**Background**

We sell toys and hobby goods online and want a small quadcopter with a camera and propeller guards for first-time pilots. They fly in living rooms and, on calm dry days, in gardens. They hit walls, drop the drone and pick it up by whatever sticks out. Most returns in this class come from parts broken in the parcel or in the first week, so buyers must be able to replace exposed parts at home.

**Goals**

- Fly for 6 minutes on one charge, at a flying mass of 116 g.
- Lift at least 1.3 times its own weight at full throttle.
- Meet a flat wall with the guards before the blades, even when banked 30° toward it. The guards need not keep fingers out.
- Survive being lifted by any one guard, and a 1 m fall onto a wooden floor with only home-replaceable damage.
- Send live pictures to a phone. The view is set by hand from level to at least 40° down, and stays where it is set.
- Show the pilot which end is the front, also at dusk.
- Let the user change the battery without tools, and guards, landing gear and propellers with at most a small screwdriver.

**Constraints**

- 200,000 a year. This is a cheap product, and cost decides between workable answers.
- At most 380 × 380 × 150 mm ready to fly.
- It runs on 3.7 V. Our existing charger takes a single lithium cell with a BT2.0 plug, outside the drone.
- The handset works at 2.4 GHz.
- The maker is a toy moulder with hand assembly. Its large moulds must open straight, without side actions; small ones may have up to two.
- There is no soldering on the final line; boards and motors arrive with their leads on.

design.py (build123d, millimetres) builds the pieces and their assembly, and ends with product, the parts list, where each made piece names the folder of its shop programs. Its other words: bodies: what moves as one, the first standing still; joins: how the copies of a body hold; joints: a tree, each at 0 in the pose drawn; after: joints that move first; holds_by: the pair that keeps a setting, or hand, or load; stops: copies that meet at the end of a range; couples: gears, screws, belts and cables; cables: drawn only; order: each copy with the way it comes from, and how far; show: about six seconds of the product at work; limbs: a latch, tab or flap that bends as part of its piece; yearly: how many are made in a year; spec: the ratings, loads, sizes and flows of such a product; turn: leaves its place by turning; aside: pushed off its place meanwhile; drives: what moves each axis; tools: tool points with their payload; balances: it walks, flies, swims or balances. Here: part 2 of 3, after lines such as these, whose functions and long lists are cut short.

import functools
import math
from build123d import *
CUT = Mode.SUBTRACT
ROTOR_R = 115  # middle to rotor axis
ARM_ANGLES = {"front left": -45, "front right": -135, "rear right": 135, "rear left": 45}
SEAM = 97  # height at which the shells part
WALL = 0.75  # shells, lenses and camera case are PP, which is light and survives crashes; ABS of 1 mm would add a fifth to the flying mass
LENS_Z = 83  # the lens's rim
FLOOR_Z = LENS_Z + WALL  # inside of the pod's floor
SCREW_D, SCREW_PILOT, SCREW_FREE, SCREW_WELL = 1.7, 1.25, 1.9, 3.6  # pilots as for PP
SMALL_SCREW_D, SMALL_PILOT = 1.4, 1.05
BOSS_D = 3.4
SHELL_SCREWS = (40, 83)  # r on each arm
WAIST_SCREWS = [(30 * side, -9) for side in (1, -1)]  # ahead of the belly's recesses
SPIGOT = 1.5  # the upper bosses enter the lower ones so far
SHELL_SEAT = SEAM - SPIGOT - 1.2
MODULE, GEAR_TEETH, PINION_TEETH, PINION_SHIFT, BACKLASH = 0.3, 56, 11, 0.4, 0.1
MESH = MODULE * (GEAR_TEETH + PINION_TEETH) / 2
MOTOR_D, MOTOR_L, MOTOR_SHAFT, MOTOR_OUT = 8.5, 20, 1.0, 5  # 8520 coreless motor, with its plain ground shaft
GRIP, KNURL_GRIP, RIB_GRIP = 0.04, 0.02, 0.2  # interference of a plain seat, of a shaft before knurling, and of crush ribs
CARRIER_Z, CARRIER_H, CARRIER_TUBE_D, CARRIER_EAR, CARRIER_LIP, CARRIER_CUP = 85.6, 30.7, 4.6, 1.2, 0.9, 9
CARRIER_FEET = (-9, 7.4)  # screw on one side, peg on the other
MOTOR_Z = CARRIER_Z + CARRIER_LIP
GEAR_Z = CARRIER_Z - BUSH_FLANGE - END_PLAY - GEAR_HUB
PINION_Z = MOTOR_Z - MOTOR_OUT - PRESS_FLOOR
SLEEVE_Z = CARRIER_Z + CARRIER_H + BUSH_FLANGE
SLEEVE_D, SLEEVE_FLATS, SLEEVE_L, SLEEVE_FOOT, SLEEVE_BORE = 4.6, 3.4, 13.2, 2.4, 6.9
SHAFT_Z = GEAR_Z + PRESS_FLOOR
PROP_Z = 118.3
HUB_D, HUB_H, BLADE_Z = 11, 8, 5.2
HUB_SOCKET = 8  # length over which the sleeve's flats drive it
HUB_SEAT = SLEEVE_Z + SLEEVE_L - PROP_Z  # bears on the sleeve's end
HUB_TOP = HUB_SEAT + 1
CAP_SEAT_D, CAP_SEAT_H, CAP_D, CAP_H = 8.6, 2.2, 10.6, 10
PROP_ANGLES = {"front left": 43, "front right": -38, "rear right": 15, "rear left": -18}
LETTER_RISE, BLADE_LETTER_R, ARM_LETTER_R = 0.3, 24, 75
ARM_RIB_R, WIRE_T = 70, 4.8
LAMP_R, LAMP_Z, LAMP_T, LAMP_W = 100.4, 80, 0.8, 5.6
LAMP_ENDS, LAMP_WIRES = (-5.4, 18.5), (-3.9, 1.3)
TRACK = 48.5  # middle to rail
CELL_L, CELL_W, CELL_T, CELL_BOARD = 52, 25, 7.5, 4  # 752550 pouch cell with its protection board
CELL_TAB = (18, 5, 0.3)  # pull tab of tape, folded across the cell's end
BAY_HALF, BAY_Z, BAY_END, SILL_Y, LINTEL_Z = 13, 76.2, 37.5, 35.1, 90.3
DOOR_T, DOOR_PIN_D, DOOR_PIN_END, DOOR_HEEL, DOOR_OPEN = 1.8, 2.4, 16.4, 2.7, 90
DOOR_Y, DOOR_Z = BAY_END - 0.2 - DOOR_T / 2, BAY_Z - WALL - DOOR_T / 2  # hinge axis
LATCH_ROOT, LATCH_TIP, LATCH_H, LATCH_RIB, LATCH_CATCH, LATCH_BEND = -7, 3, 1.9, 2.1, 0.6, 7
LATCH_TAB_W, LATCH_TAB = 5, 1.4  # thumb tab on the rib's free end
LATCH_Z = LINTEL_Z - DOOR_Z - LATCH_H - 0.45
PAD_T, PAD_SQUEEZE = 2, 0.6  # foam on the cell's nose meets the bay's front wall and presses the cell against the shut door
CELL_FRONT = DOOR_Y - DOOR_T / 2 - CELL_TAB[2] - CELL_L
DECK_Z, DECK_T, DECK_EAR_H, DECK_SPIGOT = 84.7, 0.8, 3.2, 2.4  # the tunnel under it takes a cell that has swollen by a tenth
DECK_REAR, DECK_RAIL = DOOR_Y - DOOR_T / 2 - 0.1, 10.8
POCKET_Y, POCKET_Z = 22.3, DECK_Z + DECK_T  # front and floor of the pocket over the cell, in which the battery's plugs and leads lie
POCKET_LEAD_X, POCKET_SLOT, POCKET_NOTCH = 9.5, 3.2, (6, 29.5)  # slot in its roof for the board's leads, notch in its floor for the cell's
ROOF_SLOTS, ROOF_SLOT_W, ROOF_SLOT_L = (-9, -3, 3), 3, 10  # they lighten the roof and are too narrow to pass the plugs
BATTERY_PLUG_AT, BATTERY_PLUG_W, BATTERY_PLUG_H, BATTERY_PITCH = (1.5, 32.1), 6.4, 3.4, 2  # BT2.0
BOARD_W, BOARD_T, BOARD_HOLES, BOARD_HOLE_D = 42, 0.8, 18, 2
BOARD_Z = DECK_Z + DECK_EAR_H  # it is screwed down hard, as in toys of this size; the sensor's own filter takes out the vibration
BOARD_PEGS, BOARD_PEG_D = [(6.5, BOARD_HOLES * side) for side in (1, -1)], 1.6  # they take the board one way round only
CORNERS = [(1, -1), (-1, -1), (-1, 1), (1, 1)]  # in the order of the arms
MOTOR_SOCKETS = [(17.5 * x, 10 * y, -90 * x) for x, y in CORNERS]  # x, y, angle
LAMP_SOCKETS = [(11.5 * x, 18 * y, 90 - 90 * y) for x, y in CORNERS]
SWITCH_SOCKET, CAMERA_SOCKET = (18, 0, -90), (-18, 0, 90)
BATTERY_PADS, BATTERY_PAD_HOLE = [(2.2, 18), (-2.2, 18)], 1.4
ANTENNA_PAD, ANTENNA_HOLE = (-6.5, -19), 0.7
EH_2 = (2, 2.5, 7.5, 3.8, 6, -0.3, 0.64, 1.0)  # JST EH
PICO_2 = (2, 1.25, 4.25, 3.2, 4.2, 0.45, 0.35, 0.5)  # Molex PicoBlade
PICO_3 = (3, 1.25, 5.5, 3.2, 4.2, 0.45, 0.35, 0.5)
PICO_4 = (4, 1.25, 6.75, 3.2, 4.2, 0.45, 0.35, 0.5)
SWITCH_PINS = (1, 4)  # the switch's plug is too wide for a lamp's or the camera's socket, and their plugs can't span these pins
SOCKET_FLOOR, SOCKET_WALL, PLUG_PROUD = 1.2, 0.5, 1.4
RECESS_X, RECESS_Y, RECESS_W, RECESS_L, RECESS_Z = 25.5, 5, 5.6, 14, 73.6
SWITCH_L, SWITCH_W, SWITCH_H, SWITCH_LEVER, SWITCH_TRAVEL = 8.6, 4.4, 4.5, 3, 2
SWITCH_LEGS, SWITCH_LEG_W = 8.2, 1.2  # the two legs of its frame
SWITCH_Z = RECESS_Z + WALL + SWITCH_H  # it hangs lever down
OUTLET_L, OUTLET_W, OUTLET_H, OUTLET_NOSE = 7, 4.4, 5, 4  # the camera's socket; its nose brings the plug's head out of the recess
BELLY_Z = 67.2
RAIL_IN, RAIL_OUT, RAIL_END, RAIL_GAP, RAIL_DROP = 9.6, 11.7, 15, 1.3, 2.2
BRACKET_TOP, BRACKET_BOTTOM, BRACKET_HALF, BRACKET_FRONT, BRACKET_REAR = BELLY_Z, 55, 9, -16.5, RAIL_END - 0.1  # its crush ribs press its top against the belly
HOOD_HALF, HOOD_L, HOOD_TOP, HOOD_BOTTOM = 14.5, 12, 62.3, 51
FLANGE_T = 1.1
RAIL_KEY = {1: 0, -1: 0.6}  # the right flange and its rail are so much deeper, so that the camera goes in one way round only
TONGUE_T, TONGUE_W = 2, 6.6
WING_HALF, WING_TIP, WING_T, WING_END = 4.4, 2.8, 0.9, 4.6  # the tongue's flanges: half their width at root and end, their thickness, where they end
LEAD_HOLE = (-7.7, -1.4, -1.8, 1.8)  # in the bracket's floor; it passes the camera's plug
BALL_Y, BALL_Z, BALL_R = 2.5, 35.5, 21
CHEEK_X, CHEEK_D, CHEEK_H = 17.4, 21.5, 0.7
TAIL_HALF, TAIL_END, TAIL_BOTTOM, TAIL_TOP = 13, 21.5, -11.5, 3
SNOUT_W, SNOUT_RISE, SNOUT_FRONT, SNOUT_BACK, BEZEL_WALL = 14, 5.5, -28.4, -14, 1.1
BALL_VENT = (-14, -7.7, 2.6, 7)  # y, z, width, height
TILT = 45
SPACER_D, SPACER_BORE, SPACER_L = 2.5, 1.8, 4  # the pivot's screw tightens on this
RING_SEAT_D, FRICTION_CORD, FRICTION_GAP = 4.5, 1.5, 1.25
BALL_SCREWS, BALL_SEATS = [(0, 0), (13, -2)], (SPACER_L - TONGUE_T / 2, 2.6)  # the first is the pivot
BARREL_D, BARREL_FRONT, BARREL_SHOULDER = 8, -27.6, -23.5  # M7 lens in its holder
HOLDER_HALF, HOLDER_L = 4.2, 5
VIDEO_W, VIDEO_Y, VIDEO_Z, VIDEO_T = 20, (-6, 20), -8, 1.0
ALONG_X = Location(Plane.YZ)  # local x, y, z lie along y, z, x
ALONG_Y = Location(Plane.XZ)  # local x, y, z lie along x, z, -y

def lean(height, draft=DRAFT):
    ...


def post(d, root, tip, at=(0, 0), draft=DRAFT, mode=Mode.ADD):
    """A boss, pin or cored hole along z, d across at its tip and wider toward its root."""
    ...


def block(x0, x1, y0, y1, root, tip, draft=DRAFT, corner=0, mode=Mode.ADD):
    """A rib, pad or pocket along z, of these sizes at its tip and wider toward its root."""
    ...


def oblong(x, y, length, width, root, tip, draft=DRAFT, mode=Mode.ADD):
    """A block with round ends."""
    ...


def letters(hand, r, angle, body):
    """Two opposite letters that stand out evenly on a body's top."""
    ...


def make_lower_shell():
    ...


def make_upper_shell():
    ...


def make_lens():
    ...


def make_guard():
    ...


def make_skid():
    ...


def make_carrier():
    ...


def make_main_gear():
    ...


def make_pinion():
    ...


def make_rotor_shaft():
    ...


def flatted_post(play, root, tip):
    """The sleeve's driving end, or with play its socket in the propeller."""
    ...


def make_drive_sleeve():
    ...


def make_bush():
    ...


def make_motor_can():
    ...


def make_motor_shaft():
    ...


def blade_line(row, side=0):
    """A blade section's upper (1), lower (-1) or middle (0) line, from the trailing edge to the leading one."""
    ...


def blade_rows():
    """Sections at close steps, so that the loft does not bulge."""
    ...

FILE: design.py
@functools.cache
def plain_propeller():
    """A counter-clockwise propeller without its letters."""
    sections = []
    for row in blade_rows():
        upper, lower = blade_line(row, 1), blade_line(row, -1)
        sections.append(Wire([upper, Edge.make_line(upper @ 1, lower @ 1), lower, Edge.make_line(lower @ 0, upper @ 0)]))
    with BuildPart() as propeller:
        post(HUB_D - 0.1, BLADE_Z, 0)
        post(HUB_D - 0.1 + 2 * (lean(BLADE_Z) - lean(HUB_H - BLADE_Z)), BLADE_Z, HUB_H)
        with PolarLocations(0, 2):
            add(Solid.make_loft(sections))
        post(CAP_SEAT_D, HUB_H, HUB_H + CAP_SEAT_H - 0.3, draft=0)  # seat of the cap
        post(CAP_SEAT_D - 0.6, HUB_H + CAP_SEAT_H - 0.3, HUB_H + CAP_SEAT_H, draft=45)
        post(SLEEVE_D + 1.4, HUB_H + CAP_SEAT_H, HUB_TOP)  # over the sleeve's end
        post(HUB_D - 1.7, 0, HUB_H - 0.8, mode=CUT)
        post(SLEEVE_D + 1.4, HUB_H, HUB_SEAT - HUB_SOCKET)
        add(flatted_post(0.12, 0, HUB_SEAT), mode=CUT)
        post(SCREW_FREE, HUB_SEAT, HUB_TOP, draft=0, mode=CUT)
    return propeller.part


@functools.cache
def make_propeller_ccw():
    with BuildPart() as propeller:
        add(plain_propeller())
        add(letters("B", BLADE_LETTER_R, 0, plain_propeller()))  # on both blades, for balance
    return propeller.part


def make_propeller_cw():
    with BuildPart() as propeller:
        add(plain_propeller())
        mirror(about=Plane.XZ, mode=Mode.REPLACE)
        add(letters("A", BLADE_LETTER_R, 0, propeller.part))
    return propeller.part


def make_propeller_cap():
    bore, seat, crown = (CAP_SEAT_D - GRIP) / 2, CAP_SEAT_H + 0.2, CAP_H - 0.9
    with BuildPart() as cap:
        with BuildSketch(Plane.XZ):
            with BuildLine():
                Bezier((CAP_D / 2, 0), (CAP_D / 2 - 0.1, 0.6 * CAP_H), (0.3 * CAP_D, CAP_H), (0, CAP_H))
                Line((0, CAP_H), (0, crown))
                Bezier((0, crown), (0.22 * CAP_D, crown), (bore - 0.5, 0.65 * CAP_H), (bore, seat))
                Polyline((bore, seat), (bore, 0.3), (bore + 0.15, 0), (CAP_D / 2, 0))
            make_face()
        revolve(axis=Axis.Z)
        with PolarLocations(0, 4, 45):  # crush ribs, which still grip where the bore comes out wide
            block((CAP_SEAT_D - RIB_GRIP) / 2, bore + 0.1, -0.35, 0.35, seat + 1.5, 0.35, 0)
    return cap.part


# ---------------------------------------------------------------- Battery door and deck
def make_door():
    """From its hinge axis, shut. The heel below the axis stops it when open."""
    half, top, beam_top = BAY_HALF - 0.2, LINTEL_Z - DOOR_Z - 0.2, LATCH_Z + LATCH_H
    with BuildPart() as door:
        with BuildSketch(Plane.XZ):
            Polygon((-half, -DOOR_HEEL), (half, -DOOR_HEEL), (half, top), (LATCH_TIP + 1.2, top), (LATCH_TIP + 1.2, LATCH_Z - 1.5), (LATCH_ROOT, LATCH_Z - 1.5), (LATCH_ROOT, LATCH_Z),
                    (LATCH_TIP, LATCH_Z), (LATCH_TIP, beam_top), (-half, beam_top), align=None)
        extrude(amount=DOOR_T / 2, both=True)
        with Locations(ALONG_Y):
            for side in (1, -1):  # cored from inside; the cell bears on the bar between
                block(side * 2, side * (half - 1.2), DOOR_PIN_D / 2 + 0.8, LATCH_Z - 3, DOOR_T / 2, WALL - DOOR_T / 2, corner=1, mode=CUT)
        block(0.8 - half, LATCH_TIP, 0, DOOR_T / 2 + LATCH_RIB, LATCH_Z, beam_top, 0)  # thumb rib along the latch
        with Locations(ALONG_Y):  # thumb tab, which stands clear of the shell's bulge over the lintel
            face = DOOR_T / 2 + LATCH_RIB
            block(LATCH_TIP - LATCH_TAB_W - 0.1, LATCH_TIP - 0.1, LATCH_Z + 0.1, beam_top - 0.4, -face, -face - LATCH_TAB, corner=0.4)
        with BuildSketch(Plane.YZ.offset(LATCH_TIP)):  # nib, with its lead-in
            nib = LINTEL_Z - DOOR_Z + LATCH_CATCH
            Polygon((-DOOR_T / 2, beam_top), (DOOR_T / 2, beam_top), (DOOR_T / 2, nib), (DOOR_T / 2 - 0.4, nib), (-DOOR_T / 2, nib - 0.65), align=None)
        extrude(amount=-2.5)
        with Locations(ALONG_X):
            post(DOOR_PIN_D, -DOOR_PIN_END, -half + 6, draft=0)
            post(DOOR_PIN_D, DOOR_PIN_END, half - 6, draft=0)
    return door.part


def plug_pocket():
    """The deck's hollow for the battery's plugs, open to the rear."""
    with BuildPart() as pocket:
        with Locations(ALONG_Y):
            block(0.25 - BAY_HALF, BAY_HALF - 0.25, DECK_T, LINTEL_Z - DECK_Z - 0.1, -DECK_REAR - 0.1, -POCKET_Y)
    return pocket.part


def make_deck():
    """The roof of the cell's tunnel, which carries the board and the pocket for the battery's plugs."""
    half, front, high = BAY_HALF + DECK_T, -BOARD_HOLES - 1.5, LINTEL_Z - DECK_Z
    with BuildPart() as deck:
        with BuildSketch():
            for start, wide in ((front, 2 * DECK_RAIL + 3), (BOARD_HOLES, 2 * half)):
                with Locations((0, (start + DECK_REAR) / 2)):
                    Rectangle(wide, DECK_REAR - start)
            with Locations((0, BOARD_HOLES), (0, -BOARD_HOLES)):
                Rectangle(2 * BOARD_HOLES, 3)
            with Locations(*[(side * (DOOR_PIN_END + BAY_HALF) / 2, DOOR_Y - 1.3) for side in (1, -1)]):
                Rectangle(DOOR_PIN_END - BAY_HALF - 0.2, 4)
            for start, end in ((1.5 - BOARD_HOLES, -1), (1, BOARD_HOLES - 1.5)):
                with Locations((0, (start + end) / 2)):
                    RectangleRounded(2 * DECK_RAIL - 1, end - start, 2, mode=CUT)
        extrude(amount=DECK_T)
        for side in (1, -1):  # rails with a lead-in keep the cell's edges down; its middle may swell between them
            with BuildSketch(Plane.YZ.offset(side * DECK_RAIL)):
                low = BAY_Z + CELL_T + 0.4 - DECK_Z
                Polygon((CELL_FRONT, 0), (CELL_FRONT + 1, low), (POCKET_NOTCH[1] - 4, low), (POCKET_NOTCH[1] - 0.5, 0), align=None)
            extrude(amount=0.4, both=True)
        block(0.15 - half, half - 0.15, POCKET_Y - DECK_T + 0.1, DECK_REAR - 0.1, DECK_T, high + DECK_T)
        add(plug_pocket(), mode=CUT)
        for x in ROOF_SLOTS:
            oblong(x, (POCKET_Y + DECK_REAR) / 2, ROOF_SLOT_W, ROOF_SLOT_L, high + 1, high - 0.3, mode=CUT)
        block(POCKET_LEAD_X - POCKET_SLOT / 2, POCKET_LEAD_X + POCKET_SLOT / 2, POCKET_Y + 0.1, BAY_END, high + 1, high - 0.3, 0, mode=CUT)
        block(POCKET_NOTCH[0], BAY_HALF - 1, POCKET_NOTCH[1], BAY_END + 2, -1, DECK_T + 0.1, 0, 1, CUT)
        with Locations(*[(x * BOARD_HOLES, y * BOARD_HOLES) for x, y in CORNERS]):
            post(BOSS_D + 2, 0, DECK_EAR_H, draft=0)
            post(BOSS_D + 0.35, 0, DECK_SPIGOT, draft=2, mode=CUT)
            post(SCREW_FREE, 0, DECK_EAR_H, draft=0, mode=CUT)
        for at in BOARD_PEGS:
            post(BOARD_PEG_D - 0.05, DECK_T, DECK_EAR_H + BOARD_T + 0.2, at)
            post(BOARD_PEG_D - 0.65, DECK_EAR_H + BOARD_T + 0.2, DECK_EAR_H + BOARD_T + 0.7, at, 30)
        for side in (1, -1):  # legs that shut the door's pins in
            block(side * (BAY_HALF + 0.8), side * (DOOR_PIN_END - 0.3), DOOR_Y - 0.55, DOOR_Y + 0.55, 0, DOOR_Z + DOOR_PIN_D / 2 + 0.15 - DECK_Z)
    return deck.part


# ---------------------------------------------------------------- Camera bracket, from the ball's centre
def make_bracket():
    top, bottom, hood = BRACKET_TOP - BALL_Z, BRACKET_BOTTOM - BALL_Z, HOOD_TOP - BALL_Z
    front, rear, wall, clear = BRACKET_FRONT - BALL_Y, BRACKET_REAR - BALL_Y, WALL, BALL_R + 0.6
    with BuildPart() as room:
        block(wall - BRACKET_HALF + 0.1, BRACKET_HALF - wall - 0.1, front + wall + 0.1, rear - wall - 0.1, top + 1, bottom + wall, corner=2.1)
        Sphere(clear + wall, rotation=(0, 90, 0), mode=CUT)
        add(keel(), mode=CUT)
    inner = room.part
    with BuildPart() as bracket:
        block(-HOOD_HALF, HOOD_HALF, -HOOD_L / 2, HOOD_L / 2, hood, HOOD_BOTTOM - BALL_Z, corner=1)  # hood over the ball
        block(wall - HOOD_HALF, HOOD_HALF - wall, wall - HOOD_L / 2, HOOD_L / 2 - wall, 10, hood - wall, mode=CUT)
        block(0.1 - BRACKET_HALF, BRACKET_HALF - 0.1, front + 0.1, rear - 0.1, top, bottom, corner=3)
        for side, key in RAIL_KEY.items():
            for start, end in ((1.5 - RAIL_END - BALL_Y, -HOOD_L / 2 - 1), (HOOD_L / 2 + 1, rear - 0.05)):  # flanges that run in the rails
                block(0, side * (RAIL_OUT - 0.15), start, end, top, top - FLANGE_T - key, 0)
                with BuildSketch(Plane.YZ.offset(side * (RAIL_IN + RAIL_OUT) / 2)):  # crush rib, which takes up the play in the rail
                    under, crest = top - FLANGE_T - key, BELLY_Z - BALL_Z - RAIL_GAP - key - RIB_GRIP / 2
                    Polygon((start + 1, under), (start + 1.5, crest), (start + 3.5, crest), (start + 5.5, under), align=None)
                extrude(amount=0.4, both=True)
        Sphere(clear, rotation=(0, 90, 0), mode=CUT)
        add(tongue())
        add(inner, mode=CUT)
        block(*LEAD_HOLE, bottom, top, 0, mode=CUT)  # ways for the camera's lead
        block(-5.8, -2.6, rear - 2, rear + 1, top + 1, top - 6, mode=CUT)
    return bracket.part


def keel():
    """Ribs from wall to wall, which carry the tongue's web and flanges on through the bracket's floor."""
    with BuildPart() as rib:
        block(-0.4, 0.4, -BRACKET_REAR - 6, BRACKET_REAR, BRACKET_BOTTOM - BALL_Z, BALL_R + 5.5)
        for side in (1, -1):
            block(-BRACKET_HALF, BRACKET_HALF, side * (TONGUE_W / 2 - 0.65), side * (TONGUE_W / 2 + 0.1), BRACKET_BOTTOM - BALL_Z, BALL_R + 5.5)
    return rib.part


def tongue():
    """Hangs from the bracket into the ball. Its H section puts the ball's sway at about 250 Hz, against the rotors' 95 at most, and the lead lies in it."""
    root = BALL_R + 0.9
    with BuildPart() as blade:
        with BuildSketch(Plane.XZ):
            Polygon((-WING_HALF, root), (-WING_TIP, WING_END), (WING_TIP, WING_END), (WING_HALF, root), align=None)
        extrude(amount=TONGUE_W, both=True)
        block(-TONGUE_W, TONGUE_W, -TONGUE_W / 2, TONGUE_W / 2, root, -TONGUE_W / 2, mode=Mode.INTERSECT)
        block(-TONGUE_W, TONGUE_W, WING_T - TONGUE_W / 2, TONGUE_W / 2 - WING_T, 0, root, mode=CUT)
        block(-TONGUE_T / 2 + 0.03, TONGUE_T / 2 - 0.03, -TONGUE_W / 2, TONGUE_W / 2, root, -TONGUE_W / 2)
        with Locations(ALONG_X):
            block(-TONGUE_W, TONGUE_W, 0, -TONGUE_W, -2, 2, 0, mode=CUT)
            post(TONGUE_W, -TONGUE_T / 2, TONGUE_T / 2, draft=0)
            post(SPACER_D + 0.15, -2, 2, draft=0, mode=CUT)
    return blade.part


# ---------------------------------------------------------------- Camera ball; each half is worked along +x and the right one mirrored
def ball_body(wall):
    """Half the ball with its cheek and tail, or with a wall the room in it."""
    radius, cheek = BALL_R - wall, CHEEK_X - wall
    with BuildPart() as body:
        with BuildSketch():
            Circle(radius)
            Rectangle(cheek, radius, align=(Align.MIN, Align.MIN), mode=Mode.INTERSECT)
        revolve(axis=Axis.X)
        with Locations(ALONG_X):
            post(CHEEK_D - 2 * wall, cheek - 1, cheek + CHEEK_H, draft=5)
            block(4, TAIL_END - wall, TAIL_BOTTOM + wall, TAIL_TOP - wall, 0, TAIL_HALF - wall, 1, 3 - wall)
    return body.part


@functools.cache
def ball_room(side):
    """The hollow of a half and what lies across the split, less bosses and ribs."""
    with BuildPart() as room:
        add(ball_body(WALL))
        with Locations(ALONG_X):
            block(-28, 28, -28, 28, 0, -12, 0)
            block(SNOUT_BACK - 2, SNOUT_BACK + 1, -3, 3, BALL_R, SNOUT_W / 2 + 0.3, mode=CUT)  # slot for the bezel's ear
            block(SNOUT_BACK - 1.08, SNOUT_BACK + 0.08, -3.6, 3.6, SNOUT_W / 2, SNOUT_W / 2 + 2.1, 0)
            for y in (-2, 17.5):  # ribs, notched for the video board
                block(y - 0.45, y + 0.45, VIDEO_Z - 1.5, VIDEO_Z + VIDEO_T + 1.5, BALL_R, VIDEO_W / 2 - 1.5, mode=CUT)
                block(y - 1, y + 1, VIDEO_Z - 0.1, VIDEO_Z + VIDEO_T + 0.1, 5, VIDEO_W / 2 + 0.1, 0)
            block(VIDEO_Y[0] - 1, VIDEO_Y[0] - 0.1, VIDEO_Z - 1, VIDEO_Z + VIDEO_T + 1, BALL_R, VIDEO_W / 2 - 1.5, mode=CUT)
            pivot, rear = BALL_SCREWS
            if side > 0:
                for at, end in ((pivot, TONGUE_T / 2), (rear, -SPIGOT)):
                    post(BOSS_D, BALL_R, end, at, mode=CUT)
                    post(SCREW_PILOT, end, end + 7, at, 0)
                block(-TONGUE_W / 2, TONGUE_W / 2, -0.35, 0.35, BALL_R, TONGUE_T / 2, mode=CUT)  # ribs that bear on the tongue
                post(SCREW_PILOT, 0, 8, pivot, 0)
            else:
                post(RING_SEAT_D + 2 * FRICTION_CORD - 0.8, BALL_R, TONGUE_T / 2 + FRICTION_GAP, pivot, mode=CUT)
                post(RING_SEAT_D, TONGUE_T / 2 + FRICTION_GAP, TONGUE_T / 2 + 0.25, pivot, 0, CUT)  # carries the friction ring
                post(SCREW_WELL + 2 * WALL + 0.2, BALL_R, 0.2, rear, mode=CUT)
                post(BOSS_D + 0.2, 0, SPIGOT, rear)
    return room.part


@functools.cache
def ball_notches():
    """Openings that lie on the split: for the bezel, and the slot whose ends stop the tilt."""
    half, depth = TONGUE_W / 2 + lean(BALL_R + 3), WING_HALF + 0.3
    tilt = math.radians(TILT)
    with BuildPart() as notches:
        with BuildSketch(Plane.XZ.offset(-SNOUT_BACK + 0.6)):
            with Locations((0, SNOUT_RISE / 2)):
                SlotCenterToCenter(SNOUT_RISE, SNOUT_W + 0.2, rotation=90)
        extrude(amount=8)
        with BuildSketch(Plane.YZ):
            rear = [(half * math.cos(tilt) + r * math.sin(tilt), r * math.cos(tilt) - half * math.sin(tilt)) for r in (17, 24)]
            Polygon((-half, 24), (-half, 17), *rear, (8, 24), align=None)
        extrude(amount=depth, both=True)
    return notches.part


@functools.cache
def ball_openings(side):
    """Openings toward the cheek: a vent on the left, screw wells on the right."""
    with BuildPart() as openings:
        with Locations(ALONG_X):
            if side > 0:
                y, z, wide, high = BALL_VENT
                oblong(y, z, wide - 0.6, high, BALL_R + 1, 7)
            else:
                for at, seat, bore, end in zip(BALL_SCREWS, BALL_SEATS, (SPACER_D + 0.1, SCREW_FREE), (TONGUE_T / 2 + 0.25, SPIGOT)):
                    post(SCREW_WELL, BALL_R + 1, seat, at)
                    post(bore, seat, end, at, 0)
    return openings.part


def ball_half(side):
    with BuildPart() as half:
        add(ball_body(0))
        with Locations(ALONG_X):
            block(-25, 25, -25, 25, 0, -5, 0)  # stock for the bosses that reach across the split
        add(ball_room(side), mode=CUT)
        add(ball_notches(), mode=CUT)
        add(ball_openings(side), mode=CUT)
        if side < 0:
            mirror(about=Plane.YZ, mode=Mode.REPLACE)
    return half.part


def make_ball_left():
    return ball_half(1)


def make_ball_right():
    return ball_half(-1)


def make_bezel():
    back, front = -SNOUT_BACK, -SNOUT_FRONT
    with BuildPart() as bezel:
        with BuildSketch(Plane.XZ.offset(back)):
            with Locations((0, SNOUT_RISE / 2)):
                SlotCenterToCenter(SNOUT_RISE, SNOUT_W, rotation=90)
        extrude(amount=front - back, taper=1)
        fillet(bezel.faces().sort_by(Axis.Y)[0].edges(), 1.2)
        with Locations(ALONG_Y):
            block(-SNOUT_W / 2 - 2, SNOUT_W / 2 + 2, -2.8, 2.8, back, back + 1, 0)  # ears
        with BuildSketch(Plane.XZ.offset(back)):
            with Locations((0, SNOUT_RISE / 2)):
                SlotCenterToCenter(SNOUT_RISE, SNOUT_W - 2 * BEZEL_WALL, rotation=90)
        extrude(amount=front - back - BEZEL_WALL, taper=1, mode=CUT)
        with Locations(ALONG_Y):
            post(BARREL_D + 2.1, front - 0.5, -BARREL_SHOULDER)
            for x, z in CORNERS:  # ribs that hold the sensor's square holder level
                block(x * (HOLDER_HALF + 0.04), x * (5.8 + 0.2 * z), z * 2, z * 2.9, front - 0.9, 1 - BARREL_SHOULDER - HOLDER_L)
            post(BARREL_D + 0.05, front, back, draft=0, mode=CUT)
            post(BARREL_D + 0.05, front, front - 0.7, draft=35, mode=CUT)
            post(BARREL_D + 0.05, -BARREL_SHOULDER, 0.3 - BARREL_SHOULDER, draft=30, mode=CUT)
    return bezel.part


def make_camera_module():
    front, shoulder = -BARREL_FRONT, -BARREL_SHOULDER
    with BuildPart() as module:
        with Locations(ALONG_Y):
            post(BARREL_D, shoulder, front, draft=0)
            block(-HOLDER_HALF, HOLDER_HALF, -HOLDER_HALF, HOLDER_HALF, shoulder, shoulder - HOLDER_L, 0, 1)  # holder
            block(-4.3, 4.3, -4.3, 4.3, shoulder - HOLDER_L, shoulder - HOLDER_L - 0.8, 0, 1)  # sensor board
            post(3.4, front, front - 0.9, draft=60, mode=CUT)
            with Locations((0, 0, front - 3.2)):
                Sphere(2.8)  # front glass
    return module.part


def make_video_board():
    with BuildPart() as board:
        block(-VIDEO_W / 2, VIDEO_W / 2, *VIDEO_Y, VIDEO_Z, VIDEO_Z + VIDEO_T, 0, 1)
        block(-6, 6, -3, 9, VIDEO_Z, VIDEO_Z - 2, 0)  # shield over the radio
        block(-4, 4, -5.5, -2.5, VIDEO_Z + VIDEO_T, VIDEO_Z + VIDEO_T + 1, 0)  # socket of the sensor's ribbon
    return board.part


def make_friction_ring():
    with BuildPart() as ring:
        Torus((RING_SEAT_D + FRICTION_CORD) / 2, FRICTION_CORD / 2)
    return ring.part


# ---------------------------------------------------------------- Boards, plugs and supply
def pin_places(socket):
    return [((k - (socket[0] - 1) / 2) * socket[1], 0) for k in range(socket[0])]


def on_board(places):
    return [Location((x, y), angle) for x, y, angle in places]


BOARD_SOCKETS = [(EH_2, MOTOR_SOCKETS), (PICO_2, LAMP_SOCKETS), (PICO_3, [CAMERA_SOCKET]), (PICO_4, [SWITCH_SOCKET])]


def make_main_board():
    with BuildPart() as board:
        with BuildSketch():
            RectangleRounded(BOARD_W, BOARD_W, BOARD_W / 2 - BOARD_HOLES)
            with GridLocations(2 * BOARD_HOLES, 2 * BOARD_HOLES, 2, 2):
                Circle(BOARD_HOLE_D / 2, mode=CUT)
            for socket, places in BOARD_SOCKETS:
                with Locations(*on_board(places)), Locations(*pin_places(socket)):
                    Circle(socket[7] / 2, mode=CUT)
            with Locations(*BOARD_PEGS):
                Circle(BOARD_PEG_D / 2 + 0.05, mode=CUT)
            with Locations(*BATTERY_PADS):
                Circle(BATTERY_PAD_HOLE / 2, mode=CUT)
            with Locations(ANTENNA_PAD):
                Circle(ANTENNA_HOLE / 2, mode=CUT)
        extrude(amount=BOARD_T)
    return board.part


def make_lamp_board():
    with BuildPart() as board:
        with BuildSketch():
            with Locations((sum(LAMP_ENDS) / 2, 0)):
                RectangleRounded(LAMP_ENDS[1] - LAMP_ENDS[0], LAMP_W, 1)
            Circle(SMALL_SCREW_D / 2 + 0.1, mode=CUT)
            with Locations((LAMP_WIRES[0], LAMP_WIRES[1]), (LAMP_WIRES[0], -LAMP_WIRES[1])):
                Circle(ANTENNA_HOLE / 2, mode=CUT)
        extrude(amount=LAMP_T)
    return board.part


def socket_body(socket):
    _, _, length, width, high, offset, pin, _ = socket
    with BuildPart() as body:
        with Locations((0, offset)):
            block(-length / 2, length / 2, -width / 2, width / 2, 0, high, 0)
            block(SOCKET_WALL - length / 2, length / 2 - SOCKET_WALL, SOCKET_WALL - width / 2, width / 2 - SOCKET_WALL, SOCKET_FLOOR, high, 0, mode=CUT)
            block(-0.6, 0.6, 0, width, SOCKET_FLOOR + 1, high, 0, mode=CUT)  # keyway
        for at in pin_places(socket):
            post(pin, 0, -BOARD_T - 1.3, at, 0)
    return body.part


def plug_body(socket):
    _, _, length, width, high, offset, _, _ = socket
    half_l, half_w = length / 2 - SOCKET_WALL + 0.01, width / 2 - SOCKET_WALL + 0.01
    with BuildPart() as plug:
        with Locations((0, offset)):
            block(-half_l, half_l, -half_w, half_w, SOCKET_FLOOR, high + PLUG_PROUD, 0)
            block(-length / 2, length / 2, -half_w, half_w, high + PLUG_PROUD - 0.8, high + PLUG_PROUD, 0)
            block(-0.5, 0.5, 0, width / 2, SOCKET_FLOOR + 1.2, high + PLUG_PROUD, 0)  # key
    return plug.part


def make_motor_socket():
    return socket_body(EH_2)


def make_motor_plug():
    return plug_body(EH_2)


def make_small_socket():
    return socket_body(PICO_2)


def make_small_plug():
    return plug_body(PICO_2)


def make_switch_socket():
    return socket_body(PICO_4)


def make_switch_plug():
    return plug_body(PICO_4)


def make_camera_socket():
    return socket_body(PICO_3)


def make_camera_plug():
    return plug_body(PICO_3)


def make_belly_socket():
    _, _, length, width, high, offset, _, _ = PICO_3
    with BuildPart() as socket:
        with Locations((0, offset)):
            block(-OUTLET_L / 2, OUTLET_L / 2, -OUTLET_W / 2, OUTLET_W / 2, high - OUTLET_NOSE - OUTLET_H, high - OUTLET_NOSE, 0)
            block(-length / 2, length / 2, -width / 2, width / 2, high - OUTLET_NOSE, high, 0)
            block(SOCKET_WALL - length / 2, length / 2 - SOCKET_WALL, SOCKET_WALL - width / 2, width / 2 - SOCKET_WALL, SOCKET_FLOOR, high, 0, mode=CUT)
            block(-0.6, 0.6, 0, width / 2 + 0.1, SOCKET_FLOOR + 1, high, 0, mode=CUT)  # keyway
    return socket.part


def make_spacer():
    with BuildPart() as spacer:  # from the face under the screw's head
        post(SPACER_D, 0, -SPACER_L, draft=0)
        Hole(SPACER_BORE / 2)
    return spacer.part


def make_battery():
    with BuildPart() as cell:
        block(-CELL_W / 2, CELL_W / 2, 0, CELL_L - CELL_BOARD, 0, CELL_T, 0)
        fillet(cell.edges().filter_by(Axis.Y), 1.6)
        block(1 - CELL_W / 2, CELL_W / 2 - 1, CELL_L - CELL_BOARD, CELL_L, 0.7, CELL_T - 0.7, 0, 0.8)  # protection board under tape
        block(-CELL_TAB[0] / 2, CELL_TAB[0] / 2, CELL_L, CELL_L + CELL_TAB[2], (CELL_T - CELL_TAB[1]) / 2, (CELL_T + CELL_TAB[1]) / 2, 0)
    return cell.part


def make_battery_pad():
    with BuildPart() as pad:
        block(-12, 12, -PAD_T, 0, 0.8, 5.8, 0)
    return pad.part


def make_battery_socket():
    with BuildPart() as socket:
        block(-7, 0, -BATTERY_PLUG_W / 2, BATTERY_PLUG_W / 2, 0, BATTERY_PLUG_H, 0)
        block(-3.5, 0, 0.6 - BATTERY_PLUG_W / 2, BATTERY_PLUG_W / 2 - 0.6, 0.5, BATTERY_PLUG_H - 0.5, 0, mode=CUT)
        block(-3.5, 0, -0.6, 0.6, 2, BATTERY_PLUG_H, 0, mode=CUT)  # keyway
    return socket.part

def make_battery_plug():
    with BuildPart() as plug:
        block(0, 4, -BATTERY_PLUG_W / 2, BATTERY_PLUG_W / 2, 0, BATTERY_PLUG_H, 0)
        block(-3.4, 0, 0.59 - BATTERY_PLUG_W / 2, BATTERY_PLUG_W / 2 - 0.59, 0.49, BATTERY_PLUG_H - 0.49, 0)
        block(-3, 0, -0.5, 0.5, 2, BATTERY_PLUG_H - 0.1, 0)  # key
    return plug.part


def make_switch_body():
    with BuildPart() as body:
        block(-SWITCH_L / 2, SWITCH_L / 2, 0.2 - SWITCH_W / 2, SWITCH_W / 2 - 0.2, 0, 0.8, 0)
        block(-SWITCH_L / 2, SWITCH_L / 2, -SWITCH_W / 2, SWITCH_W / 2, 0.8, SWITCH_H, 0)  # steel frame
        block(-1 - SWITCH_TRAVEL / 2, 1 + SWITCH_TRAVEL / 2, -0.8, 0.8, SWITCH_H - 1, SWITCH_H, 0, mode=CUT)
        with GridLocations(2, 1, 3, 1):
            block(-0.3, 0.3, -0.2, 0.2, 0, -3.2, 0)
        with GridLocations(SWITCH_LEGS, 1, 2, 1):
            block(-0.2, 0.2, -SWITCH_LEG_W / 2, SWITCH_LEG_W / 2, 0, -3.2, 0)
    return body.part


def make_switch_lever():
    with BuildPart() as lever:
        block(-1 - SWITCH_TRAVEL / 2, 1 - SWITCH_TRAVEL / 2, -0.75, 0.75, SWITCH_H - 0.95, SWITCH_H + SWITCH_LEVER, 0)
    return lever.part


def tapping_screw(d, length, head_d, head_h):
    with BuildPart() as screw:
        with BuildSketch(Plane.XZ):
            Polygon((0, -length), (0.15, -length), (d / 2, 0.8 * d - length), (d / 2, 0), (head_d / 2, 0), (head_d / 2, 0.55 * head_h), (0.35 * head_d, head_h), (0, head_h), align=None)
        revolve(axis=Axis.Z)
        with PolarLocations(0, 2, angular_range=180):  # cross recess
            block(-0.27 * head_d, 0.27 * head_d, -0.18, 0.18, head_h, 0.35 * head_h, 0, mode=CUT)
    return screw.part


def make_screw():
    return tapping_screw(SCREW_D, 6, 3.2, 1.4)


def make_long_screw():
    return tapping_screw(SCREW_D, 8, 3.2, 1.4)


def make_small_screw():
    return tapping_screw(SMALL_SCREW_D, 4, 2.7, 1.15)


# ---------------------------------------------------------------- Places
OVER = Rot(180, 0, 0)
ARMS = [Rot(0, 0, angle) for angle in ARM_ANGLES.values()]
PODS = [arm * Pos(ROTOR_R, 0, 0) for arm in ARMS]
ROTORS = [Pos(pod.position) * Rot(0, 0, angle) for pod, angle in zip(PODS, PROP_ANGLES.values())]
MOTORS = [pod * Pos(-MESH, 0, 0) for pod in PODS]
BALL = Pos(0, BALL_Y, BALL_Z)
BOARD_TOP = Pos(0, 0, BOARD_Z + BOARD_T)
BOARD_POSTS = [Pos(x * BOARD_HOLES, y * BOARD_HOLES) for x, y in CORNERS]
SWITCH = Pos(RECESS_X, RECESS_Y, SWITCH_Z) * Rot(0, 0, 90) * OVER
OUTLET = Pos(-RECESS_X, RECESS_Y, RECESS_Z + WALL + PICO_3[4] - OUTLET_NOSE) * Rot(0, 0, 90) * OVER * Pos(0, -PICO_3[5], 0)

if __name__ == "__main__":
    lens, guard, skid, carrier, bush = make_lens(), make_guard(), make_skid(), make_carrier(), make_bush()
    can, motor_shaft, pinion, gear = make_motor_can(), make_motor_shaft(), make_pinion(), make_main_gear()
    shaft, sleeve, cap, clockwise = make_rotor_shaft(), make_drive_sleeve(), make_propeller_cap(), make_propeller_cw()
    screw, small_screw, lamp_board = make_screw(), make_small_screw(), make_lamp_board()
    motor_socket, motor_plug, small_socket, small_plug = make_motor_socket(), make_motor_plug(), make_small_socket(), make_small_plug()
    camera_plug = make_camera_plug()
    assembly = Compound(children=[
        make_lower_shell(),  # Lower shell-1
        make_upper_shell(),  # Upper shell-1
        *[arm * Pos(r, 0, SHELL_SEAT) * OVER * screw for arm in ARMS for r in SHELL_SCREWS],  # Shell screw
        *[Pos(*at, SHELL_SEAT) * OVER * screw for at in WAIST_SCREWS],  # Waist screw
        *[pod * Pos(0, 0, LENS_Z) * lens for pod in PODS[:2]],  # Front lens
        *[pod * Pos(0, 0, LENS_Z) * lens for pod in PODS[2:]],  # Rear lens
        *[pod * Pos(0, 0, SEAM) * guard for pod in PODS],  # Guard
        *[Rot(0, 0, angle) * Pos(TRACK, 0, 0) * skid for angle in (0, 180)],  # Skid
        *[pod * Pos(0, 0, CARRIER_Z) * carrier for pod in PODS],  # Motor carrier
        *[pod * Pos(*CARRIER_FEET, CARRIER_Z + CARRIER_EAR) * screw for pod in PODS],  # Carrier screw
        *[pod * Pos(0, 0, CARRIER_Z) * OVER * bush for pod in PODS],  # Lower bush
        *[pod * Pos(0, 0, CARRIER_Z + CARRIER_H) * bush for pod in PODS],  # Upper bush
        *[motor * Pos(0, 0, MOTOR_Z) * OVER * can for motor in MOTORS[0::2]],  # Motor can CW
        *[motor * Pos(0, 0, MOTOR_Z) * OVER * can for motor in MOTORS[1::2]],  # Motor can CCW
        *[motor * Pos(0, 0, MOTOR_Z) * OVER * motor_shaft for motor in MOTORS[0::2]],  # Motor shaft CW
        *[motor * Pos(0, 0, MOTOR_Z) * OVER * motor_shaft for motor in MOTORS[1::2]],  # Motor shaft CCW
        *[motor * Pos(0, 0, PINION_Z) * Rot(0, 0, 180) * pinion for motor in MOTORS],  # Pinion
        *[pod * Pos(0, 0, GEAR_Z) * gear for pod in PODS],  # Main gear
        *[pod * Pos(0, 0, SHAFT_Z) * shaft for pod in PODS],  # Rotor shaft
        *[rotor * Pos(0, 0, SLEEVE_Z) * sleeve for rotor in ROTORS],  # Drive sleeve
        *[rotor * Pos(0, 0, PROP_Z) * clockwise for rotor in ROTORS[0::2]],  # Propeller CW
        *[rotor * Pos(0, 0, PROP_Z) * make_propeller_ccw() for rotor in ROTORS[1::2]],  # Propeller CCW
        *[rotor * Pos(0, 0, PROP_Z + HUB_TOP) * screw for rotor in ROTORS],  # Propeller screw
        *[rotor * Pos(0, 0, PROP_Z + HUB_H) * cap for rotor in ROTORS],  # Propeller cap
        *[arm * Pos(LAMP_R, 0, LAMP_Z) * OVER * lamp_board for arm in ARMS],  # Lamp board
        *[arm * Pos(LAMP_R, 0, LAMP_Z - LAMP_T) * OVER * small_screw for arm in ARMS],  # Lamp screw
        Pos(0, DOOR_Y, DOOR_Z) * make_door(),  # Battery door-1
        Pos(0, 0, DECK_Z) * make_deck(),  # Battery deck-1
        Pos(0, CELL_FRONT, BAY_Z) * make_battery_pad(),  # Battery pad-1
        Pos(0, CELL_FRONT, BAY_Z) * make_battery(),  # Battery-1
        Pos(*BATTERY_PLUG_AT, POCKET_Z) * make_battery_socket(),  # Battery socket-1
        Pos(*BATTERY_PLUG_AT, POCKET_Z) * make_battery_plug(),  # Battery plug-1
        Pos(0, 0, BOARD_Z) * make_main_board(),  # Main board-1
        *[BOARD_TOP * place * screw for place in BOARD_POSTS],  # Board screw
        *[BOARD_TOP * place * motor_socket for place in on_board(MOTOR_SOCKETS)],  # Motor socket
        *[BOARD_TOP * place * motor_plug for place in on_board(MOTOR_SOCKETS)],  # Motor plug
        *[BOARD_TOP * place * small_socket for place in on_board(LAMP_SOCKETS)],  # Small socket
        *[BOARD_TOP * place * small_plug for place in on_board(LAMP_SOCKETS)],  # Small plug
        BOARD_TOP * on_board([SWITCH_SOCKET])[0] * make_switch_socket(),  # Switch socket-1
        BOARD_TOP * on_board([SWITCH_SOCKET])[0] * make_switch_plug(),  # Switch plug-1
        BOARD_TOP * on_board([CAMERA_SOCKET])[0] * make_camera_socket(),  # Camera socket-1
        BOARD_TOP * on_board([CAMERA_SOCKET])[0] * camera_plug,  # Camera plug-1
        OUTLET * make_belly_socket(),  # Belly socket-1
        OUTLET * camera_plug,  # Camera plug-2
        SWITCH * make_switch_body(),  # Switch body-1
        SWITCH * make_switch_lever(),  # Switch lever-1
        BALL * make_bracket(),  # Camera bracket-1
        BALL * make_ball_left(),  # Ball left-1
        BALL * make_ball_right(),  # Ball right-1
        BALL * make_bezel(),  # Bezel-1
        BALL * make_camera_module(),  # Camera module-1
        BALL * make_video_board(),  # Video board-1
        BALL * ALONG_X * Pos(0, 0, -(TONGUE_T + FRICTION_GAP) / 2) * make_friction_ring(),  # Friction ring-1
        BALL * ALONG_X * Pos(*BALL_SCREWS[0], -BALL_SEATS[0]) * OVER * make_spacer(),  # Pivot spacer-1
        BALL * ALONG_X * Pos(*BALL_SCREWS[0], -BALL_SEATS[0]) * OVER * make_long_screw(),  # Pivot screw-1
        BALL * ALONG_X * Pos(*BALL_SCREWS[1], -BALL_SEATS[1]) * OVER * screw,  # Ball screw-1
    ])


# ---------------------------------------------------------------- Cables
def off_arm(corner, r, t, z):
    """A point of the arm toward that corner; t is positive toward the drone's flank."""
    return [corner[0] * (r + t) / math.sqrt(2), corner[1] * (r - t) / math.sqrt(2), z]


def cable(d, finish, points, bodies=()):
    """Through the points in turn; bodies names those of the first points that are not on the airframe."""
    points = [Vector(*p) for p in points]
    through = []
    for k, point in enumerate(points):
        way = sum(((b - a).normalized() for a, b in zip(points[max(k - 1, 0) : k + 1], points[max(k - 1, 0) + 1 : k + 2])), Vector()).normalized()
        through.append([bodies[k] if k < len(bodies) else "airframe", [round(v, 2) for v in point], [round(v, 3) for v in way]])
    return {"d": d, "finish": finish, "through": through}


def into_plug(socket, place, pin, rise):
    """The last two points of a lead: over its contact and on it."""
    x, y, z = (BOARD_TOP * on_board([place])[0] * Pos(*pin_places(socket)[pin], socket[4] + PLUG_PROUD)).position
    return [(x, y, z + rise), (x, y, z)]


def arm_leads():
    leads = []
    for k, corner in enumerate(CORNERS):
        motor_r, motor_top = ROTOR_R - MESH, MOTOR_Z + MOTOR_L - 0.4
        for pin, colour in enumerate(("white", "black") if k % 2 else ("red", "blue")):  # plus comes first: white on a CCW motor, red on a CW one
            side = 1 if (pin + k) % 2 else -1
            t = WIRE_T + 0.5 * side
            way = [(motor_r, side, motor_top), (motor_r - 0.1, side, motor_top + 0.6), (motor_r - 3, 0.5 + side, motor_top + 3), (98, 2 + side, 106), (93, t - 0.5, 99.5),
                   (SHELL_SCREWS[1], t, 95.5), (ARM_RIB_R, t, SEAM - 3.5), (55, t + 0.5, 96), (SHELL_SCREWS[0], t + 1, 100.5), (26, t + 0.6, 103)]
            leads.append(cable(0.8, colour + " pvc", [off_arm(corner, *p) for p in way] + into_plug(EH_2, MOTOR_SOCKETS[k], pin, 1.2)))
        for pin, colour in enumerate(("yellow", "white")):
            side = 1 if (pin + k) % 2 else -1
            r, t = LAMP_R + LAMP_WIRES[0], 0.4 * side - WIRE_T
            way = [(r, side * LAMP_WIRES[1], LAMP_Z), (r, side * LAMP_WIRES[1], FLOOR_Z + 1.5), (r - 4, t / 2, 90), (SHELL_SCREWS[1], t, 93),
                   (ARM_RIB_R, t, SEAM - 3.5), (55, t - 0.5, 95), (SHELL_SCREWS[0], t - 1, 98.5), (26, t, 100.5)]
            leads.append(cable(0.6, colour + " pvc", [off_arm(corner, *p) for p in way] + into_plug(PICO_2, LAMP_SOCKETS[k], pin, 1.2)))
    return leads


def supply_leads():
    """The battery's leads lie in the pocket, over the cell's tunnel. The board's pair is long enough to bring the plugs out of the doorway, where they are parted."""
    leads, (x, y), board = [], BATTERY_PLUG_AT, BOARD_Z + BOARD_T
    middle, cell_top = POCKET_Z + BATTERY_PLUG_H / 2, BAY_Z + CELL_T - 0.7
    for k, colour in enumerate(("red", "black")):
        at, (pad_x, pad_y) = y + BATTERY_PITCH * (0.5 - k), BATTERY_PADS[k]
        leads.append(cable(1.4, colour + " silicone", [(x + 8.7, at + 0.8, cell_top), (x + 8.6, at + 0.8, cell_top + 0.5), (x + 7.4, at + 0.4, middle - 1.2), (x + 4.5, at, middle), (x + 4, at, middle)]))
        front, z, up = POCKET_Y + 0.9, POCKET_Z + 0.9 + 1.6 * k, POCKET_LEAD_X + 0.8 - 1.6 * k
        leads.append(cable(1.4, colour + " silicone", [
            (x - 7, at, middle), (x - 8, at, middle), (x - 13 + 0.8 * k, (at + front) / 2, z), (x - 8.5, front + 0.5, z), (x - 5.5, front, z), (up - 5.2, front + 0.1, z + 0.5), (up, front + 1.2, LINTEL_Z - 0.1),
            (up - 0.4, front + 0.6, LINTEL_Z + 4 + 1.6 * k), ((up + pad_x) / 2, (front + pad_y) / 2, LINTEL_Z + 7.5 + 2 * k), (pad_x, pad_y, board + 4), (pad_x, pad_y, board)]))
        pin_y = RECESS_Y - 2 * k
        leads.append(cable(0.8, "red pvc", [(RECESS_X, pin_y, SWITCH_Z + 3.2), (RECESS_X, pin_y, board + 3), (RECESS_X - 3.5, pin_y - 3, board + 10), *into_plug(PICO_4, SWITCH_SOCKET, SWITCH_PINS[k] - 1, 1.2)]))
    return leads


def camera_leads():
    y, z, board, leads = BALL_Y, BALL_Z, BOARD_Z + BOARD_T, []
    top = z + VIDEO_Z + VIDEO_T
    for pin, colour in enumerate(("red", "black", "white")):
        k = 0.7 * (pin - 1)  # the three cores lie side by side
        lead = [(-5, y + 7 + 2 * k, top), (-5, y + 7 + 2 * k, top + 4), (-4.9, y + 6 + k, z + 6), (-4.3, y + 1 + k, z + 12), (-2.9, y + k, z + BALL_R + 3), (-3.6, y + 5, BRACKET_TOP - 3 - k),
                (-4.2, BRACKET_REAR, BRACKET_TOP - 4 - k), (-9, BRACKET_REAR + 4, BRACKET_TOP - 3 - k), (-18, BRACKET_REAR + 1, BRACKET_TOP - 3.5 - k),
                (1.5 - RECESS_X, RECESS_Y + 2.5 + k, BELLY_Z - 2.5)]
        x, at, plug = (OUTLET * Pos(*pin_places(PICO_3)[pin], PICO_3[4] + PLUG_PROUD)).position
        leads.append(cable(0.7, colour + " pvc", [*lead, (x, at, plug - 1.2), (x, at, plug)], ["camera"] * 4))
        inside = [(x, at, RECESS_Z + WALL + OUTLET_H), (x, at, board + 3), (3.5 - RECESS_X, 1.5 + k, board + 10)]
        leads.append(cable(0.7, colour + " pvc", inside + into_plug(PICO_3, CAMERA_SOCKET, pin, 1.5)))
    ribbon = [(0, y + BARREL_SHOULDER + 5.8, z - 2), (0, y - 15, z - 2.3), (0, y - 9, top + 1), (0, y - 5.5, top + 0.5)]
    antenna = [(*ANTENNA_PAD, board), (*ANTENNA_PAD, board + 3), (-4, ANTENNA_PAD[1] - 4, board + 10), (14, ANTENNA_PAD[1] - 8, board + 12)]  # a quarter wave, its end free
    return [*leads, cable(0.3, "orange plastic", ribbon, ["camera"] * 4), cable(0.8, "grey pvc", antenna)]


# ---------------------------------------------------------------- Product
def moulded(folder, material, finish="white plastic"):
    return {"folder": folder, "material": material, "finish": finish}


def bought(name, material, finish, grams):
    return {"bought": name, "material": material, "finish": finish, "grams": grams}


def copies(name, count=4):
    return [f"{name}-{k + 1}" for k in range(count)]


def put(names, way, travel):
    return {"put": [names] if isinstance(names, str) else names, "from": list(way), "travel": travel}


UP, DOWN, REAR = (0, 0, 1), (0, 0, -1), (0, 1, 0)
DOOR_ASIDE = dict.fromkeys(("Battery door-1", "latch"), [0, 12, -20])
NUMBERED = list(enumerate(ARM_ANGLES, 1))
HANDS = ["CW-1", "CCW-1", "CW-2", "CCW-2"]  # in the order of the arms
PROPELLERS, MOTOR_CANS, MOTOR_SHAFTS = ([f"{name} {hand}" for hand in HANDS] for name in ("Propeller", "Motor can", "Motor shaft"))
LENSES = copies("Front lens", 2) + copies("Rear lens", 2)
# Two motors of each hand, as seen from the shaft's end. They hang shaft down and the gears reverse them, so a CW motor turns a CW propeller.
MOTOR_CW = "coreless motor 8520 CW (red and blue leads), 8.5 x 20, shaft 1 x 5, 3.7 V, 1.6 A, 44000 rpm"
MOTOR_CCW = "coreless motor 8520 CCW (white and black leads), 8.5 x 20, shaft 1 x 5, 3.7 V, 1.6 A, 44000 rpm"
SLIDE_SWITCH = "slide switch SS12D07 SPDT, 8.6 x 4.4, 2 mm travel, lever 3, 0.5 A"
BUSH = bought("flanged sintered bronze bush 1.5 x 3 x 3, flange 4 x 0.5", "sintered bronze", "bronze", 0.14)
SCREW = {"bought": "TAPPING 1.7x6"}


def drive_steps(n, arm):
    return {"group": arm + " drive", "steps": [
        {"put": [f"Motor carrier-{n}"]},
        put(f"Lower bush-{n}", DOWN, 8),
        put(f"Upper bush-{n}", UP, 8),
        {"group": arm + " motor", "steps": [{"put": [MOTOR_CANS[n - 1], MOTOR_SHAFTS[n - 1]]}, put(f"Pinion-{n}", DOWN, 8)]},
        put(f"@{arm} motor", UP, 40),
        {"group": arm + " shaft", "steps": [{"put": [f"Main gear-{n}"]}, put(f"Rotor shaft-{n}", UP, 8)]},
        put(f"@{arm} shaft", DOWN, 45),
        put(f"Drive sleeve-{n}", UP, 8)]}


def spin(turns):
    return {arm + " rotor": 360 * turns * (-1) ** n for n, arm in NUMBERED}


product = {
    "name": "Toy camera quadcopter with loop guards",
    "yearly": 200000,
    "balances": True,
    "pieces": {
        "Lower shell": moulded("lower_shell", "PP"),
        "Upper shell": moulded("upper_shell", "PP"),
        "Front lens": moulded("lens", "PP", "#1fb4e6 plastic"),
        "Rear lens": moulded("lens", "PP", "#62c83c plastic"),
        "Guard": moulded("guard", "PP"),
        "Skid": moulded("skid", "PP"),
        "Motor carrier": moulded("carrier", "PA6"),
        "Pinion": moulded("pinion", "acetal (POM)"),
        "Main gear": moulded("main_gear", "acetal (POM)"),
        "Rotor shaft": {"folder": "rotor_shaft", "material": "stainless steel 420", "finish": "steel"},
        "Drive sleeve": moulded("drive_sleeve", "acetal (POM)"),
        "Propeller CW": moulded("propeller_cw", "PP"),
        "Propeller CCW": moulded("propeller_ccw", "PP"),
        "Propeller cap": moulded("propeller_cap", "PP"),
        "Battery door": moulded("door", "PP"),
        "Battery deck": moulded("deck", "PP"),
        "Camera bracket": moulded("bracket", "PP"),
        "Ball left": moulded("ball_left", "PP"),
        "Ball right": moulded("ball_right", "PP"),
        "Bezel": moulded("bezel", "ABS", "#8d8f92 plastic"),
        "Main board": {"folder": "main_board", "material": "FR4", "finish": "red"},
        "Lamp board": {"folder": "lamp_board", "material": "FR4", "finish": "white"},
        "Motor can CW": bought(MOTOR_CW, "steel, nickel plated", "nickel", 4.85),
        "Motor shaft CW": bought(MOTOR_CW, "stainless steel", "steel", 0.15),
        "Motor can CCW": bought(MOTOR_CCW, "steel, nickel plated", "nickel", 4.85),
        "Motor shaft CCW": bought(MOTOR_CCW, "stainless steel", "steel", 0.15),
        "Lower bush": BUSH,
        "Upper bush": BUSH,
        "Shell screw": SCREW,
        "Waist screw": SCREW,
        "Carrier screw": SCREW,
        "Propeller screw": SCREW,
        "Ball screw": SCREW,
        "Board screw": SCREW,
        "Pivot screw": {"bought": "TAPPING 1.7x8"},
        "Lamp screw": {"bought": "TAPPING 1.4x4"},
        "Pivot spacer": bought("spacer sleeve 1.8 x 2.5 x 4", "brass", "brass", 0.08),
        "Friction ring": {"bought": "ORING 4.5x1.5"},
        "Battery": bought("lithium polymer pouch cell 752550, 3.7 V, 650 mAh, 30C, with a pull tab, a protection board against overcharge, deep discharge and short circuit, and a thermistor on it", "foil pouch, lithium polymer", "silver foil", 17),
        "Battery pad": bought("self-adhesive foam pad 24 x 5 x 2", "foam", "black foam", 0.01),
        "Battery plug": bought("BT2.0 battery plug, keyed, 2 poles, 9 A continuous, 15 A peak", "nylon", "white plastic", 0.25),
        "Battery socket": bought("BT2.0 in-line battery socket, keyed, 2 poles, 9 A continuous, 15 A peak", "nylon", "white plastic", 0.25),
        "Motor socket": bought("JST EH board socket B2B-EH-A, 2 poles, 3 A", "nylon", "white plastic", 0.13),
        "Motor plug": bought("JST EH plug EHR-2, 2 poles, 3 A", "nylon", "white plastic", 0.09),
        "Small socket": bought("Molex PicoBlade board socket 53047-0210, 2 poles", "nylon", "#e8e0c8 plastic", 0.05),
        "Small plug": bought("Molex PicoBlade plug 51021-0200, 2 poles", "nylon", "#e8e0c8 plastic", 0.03),
        "Switch socket": bought("Molex PicoBlade board socket 53047-0410, 4 poles", "nylon", "#e8e0c8 plastic", 0.09),
        "Switch plug": bought("Molex PicoBlade plug 51021-0400, 4 poles", "nylon", "#e8e0c8 plastic", 0.05),
        "Camera socket": bought("Molex PicoBlade board socket 53047-0310, 3 poles", "nylon", "#e8e0c8 plastic", 0.07),
        "Camera plug": bought("Molex PicoBlade plug 51021-0300, 3 poles", "nylon", "#e8e0c8 plastic", 0.04),
        "Belly socket": bought("panel socket 7 x 4.4 x 9 for a PicoBlade plug, 3 poles, with leads", "nylon", "#e8e0c8 plastic", 0.15),
        "Switch body": bought(SLIDE_SWITCH, "zinc steel", "zinc steel", 0.37),
        "Switch lever": bought(SLIDE_SWITCH, "pom", "black plastic", 0.04),
        "Camera module": bought("CMOS camera module 720p with M7 lens and ribbon, 2.8 V", "plastic and glass", "black plastic", 0.8),
        "Video board": bought("Wi-Fi video transmitter circuit board 20 x 26, 3.7 V 0.9 W", "FR4", "green", 1.5),
    },
    "bodies": {
        "airframe": ["Lower shell-1"],
        **{arm + " rotor": [f"Rotor shaft-{n}", f"Main gear-{n}", f"Drive sleeve-{n}", PROPELLERS[n - 1], f"Propeller screw-{n}", f"Propeller cap-{n}"] for n, arm in NUMBERED},
        **{arm + " pinion": [MOTOR_SHAFTS[n - 1], f"Pinion-{n}"] for n, arm in NUMBERED},
        "camera": ["Ball left-1", "Ball right-1", "Bezel-1", "Camera module-1", "Video board-1", "Friction ring-1", "Pivot spacer-1", "Pivot screw-1", "Ball screw-1"],
        "door": ["Battery door-1"],
        "lever": ["Switch lever-1"],
    },
    "joins": [
        # Gears and sleeves sit on knurls that are drawn plain; motors, caps, pegs and the camera's bracket sit on crush ribs that are drawn uncrushed
        *[[f"{a}-{n}", f"{b}-{n}", how] for n, _ in NUMBERED for a, b, how in (
            ("Lower bush", "Motor carrier", "press"), ("Upper bush", "Motor carrier", "press"), ("Main gear", "Rotor shaft", "press"), ("Drive sleeve", "Rotor shaft", "press"))],
        *[[can, carrier, "press"] for can, carrier in zip(MOTOR_CANS, copies("Motor carrier"))],
        *[[pinion, shaft, "press"] for pinion, shaft in zip(copies("Pinion"), MOTOR_SHAFTS)],
        *[[cap, propeller, "press"] for cap, propeller in zip(copies("Propeller cap"), PROPELLERS)],
        *[[name, "Lower shell-1", "press"] for name in (*copies("Guard"), *copies("Skid", 2))],
        *[[name, "Lower shell-1", "snap"] for name in (*LENSES, "Upper shell-1", "Camera bracket-1", "Switch body-1", "Belly socket-1")],
        *[[name, "Main board-1", "solder"] for name in (*copies("Motor socket"), *copies("Small socket"), "Switch socket-1", "Camera socket-1")],
        *[[plug, socket, "press"] for plug, socket in zip(copies("Motor plug") + copies("Small plug"), copies("Motor socket") + copies("Small socket"))],
        ["Switch plug-1", "Switch socket-1", "press"],
        ["Camera plug-1", "Camera socket-1", "press"],
        ["Camera plug-2", "Belly socket-1", "press"],
        ["Battery plug-1", "Battery socket-1", "press"],
        ["Battery socket-1", "Battery deck-1", "rests"],  # in its pocket, which the door shuts
        ["Battery pad-1", "Battery-1", "glue"],
        ["Camera module-1", "Bezel-1", "glue"],  # the module comes focused and locked; the bezel's ribs clock it
    ],
    "joints": [
        *[{"name": arm + " rotor", "type": "hinge", "on": "airframe", "moves": arm + " rotor", "at": list((PODS[n - 1] * Pos(0, 0, SEAM)).position), "axis": UP} for n, arm in NUMBERED],
        *[{"name": arm + " pinion", "type": "hinge", "on": "airframe", "moves": arm + " pinion", "at": list((MOTORS[n - 1] * Pos(0, 0, MOTOR_Z)).position), "axis": UP} for n, arm in NUMBERED],
        {"name": "camera tilt", "type": "hinge", "on": "airframe", "moves": "camera", "at": [0, BALL_Y, BALL_Z], "axis": [1, 0, 0], "range": [0, TILT], "holds_by": ["Friction ring-1", "Camera bracket-1"]},
        {"name": "door", "type": "hinge", "on": "airframe", "moves": "door", "at": [0, DOOR_Y, DOOR_Z], "axis": [-1, 0, 0], "range": [0, DOOR_OPEN], "after": {"latch": LATCH_BEND},
         "holds_by": ["Battery door-1", "Lower shell-1"]},
        {"name": "switch", "type": "slide", "on": "airframe", "moves": "lever", "at": list(SWITCH.position), "axis": [0, 1, 0], "range": [0, SWITCH_TRAVEL]},
    ],
    "limbs": [{"name": "latch", "of": "Battery door-1", "box": [[LATCH_ROOT + 0.3, -DOOR_T, LATCH_Z - 0.3], [LATCH_TIP + 0.5, DOOR_T + LATCH_RIB + LATCH_TAB, LATCH_Z + 4]],
               "at": [LATCH_ROOT + 0.3, DOOR_Y, DOOR_Z + LATCH_Z + LATCH_H / 2], "axis": [0, 1, 0], "range": [0, LATCH_BEND]}],
    "stops": [
        *[{"joint": "camera tilt", "at": at, "between": ["Ball left-1", "Camera bracket-1"]} for at in (0, TILT)],
        {"joint": "door", "at": 0, "between": ["Battery door-1", "Battery deck-1"]},
        {"joint": "door", "at": DOOR_OPEN, "between": ["Battery door-1", "Lower shell-1"]},
    ],
    "couples": [{"follows": arm + " pinion", "drive": arm + " rotor", "ratio": -GEAR_TEETH / PINION_TEETH, "between": [f"Pinion-{n}", f"Main gear-{n}"]} for n, arm in NUMBERED],
    # Motor: 0.80 mN m an ampere and 0.45 ohm; 1.2 mN m at its rated 1.6 A and 2.3 at the 3 A limit, through 56 : 11 at 90%.
    # Hovering (1.34 N) takes 3.9 mN m, 4800 rpm and 1.15 A a motor. With the losses in cell, leads and switches, full throttle
    # at 3.7 V gives 5700 rpm, 5.5 mN m and 1.9 N in all: 1.4 times the weight.
    "drives": [{"joint": arm + " rotor", "by": [MOTOR_CANS[n - 1], MOTOR_SHAFTS[n - 1]], "rated": 0.0055, "peak": 0.0105, "speed": 34200, "brake": False} for n, arm in NUMBERED],
    "tools": [{"on": "Camera module-1", "at": [0, BALL_Y + BARREL_FRONT, BALL_Z], "payload_kg": 0.01}],
    # Rails: VBAT, 3.7 V from the cell (15 A) through the BT2.0 plugs and 22 AWG leads to the main board's pads:
    #        5.0 A hovering, 6.8 A at full throttle, 12.4 A for a moment while all four rotors speed up.
    #        VSW, 3.7 V and 0.4 A from VBAT through the slide switch, for regulator, lamps and camera.
    #        +3V0, 3 V and 0.05 A from the regulator, for controller, inertial sensor and radio.
    # Motors: up to 1.6 A each from VBAT, switched by Q1 to Q4, on a wire pair from J1 to J4 (3 A), plus on pin 1; the motor's hand sets the direction.
    #         The controller reads each motor's shunt, holds it to 3 A and cuts a jammed one. With the switch off the gates are held low,
    #         and fuses F1 to F4 open a branch that stalls with its transistor shorted.
    # Lamps: 25 mA a board from VSW, switched by Q5, on a wire pair from J5 to J8. Switch: a wire pair to the outer poles of J9 (1 A).
    # Camera: 0.25 A from VSW and a control line, on three cores from J10 to the belly socket and from its plug to the video board.
    # The inertial sensor and the radio are on the main board, with a wire antenna. There is no brake, encoder or stop button.
    "cables": [*arm_leads(), *supply_leads(), *camera_leads()],
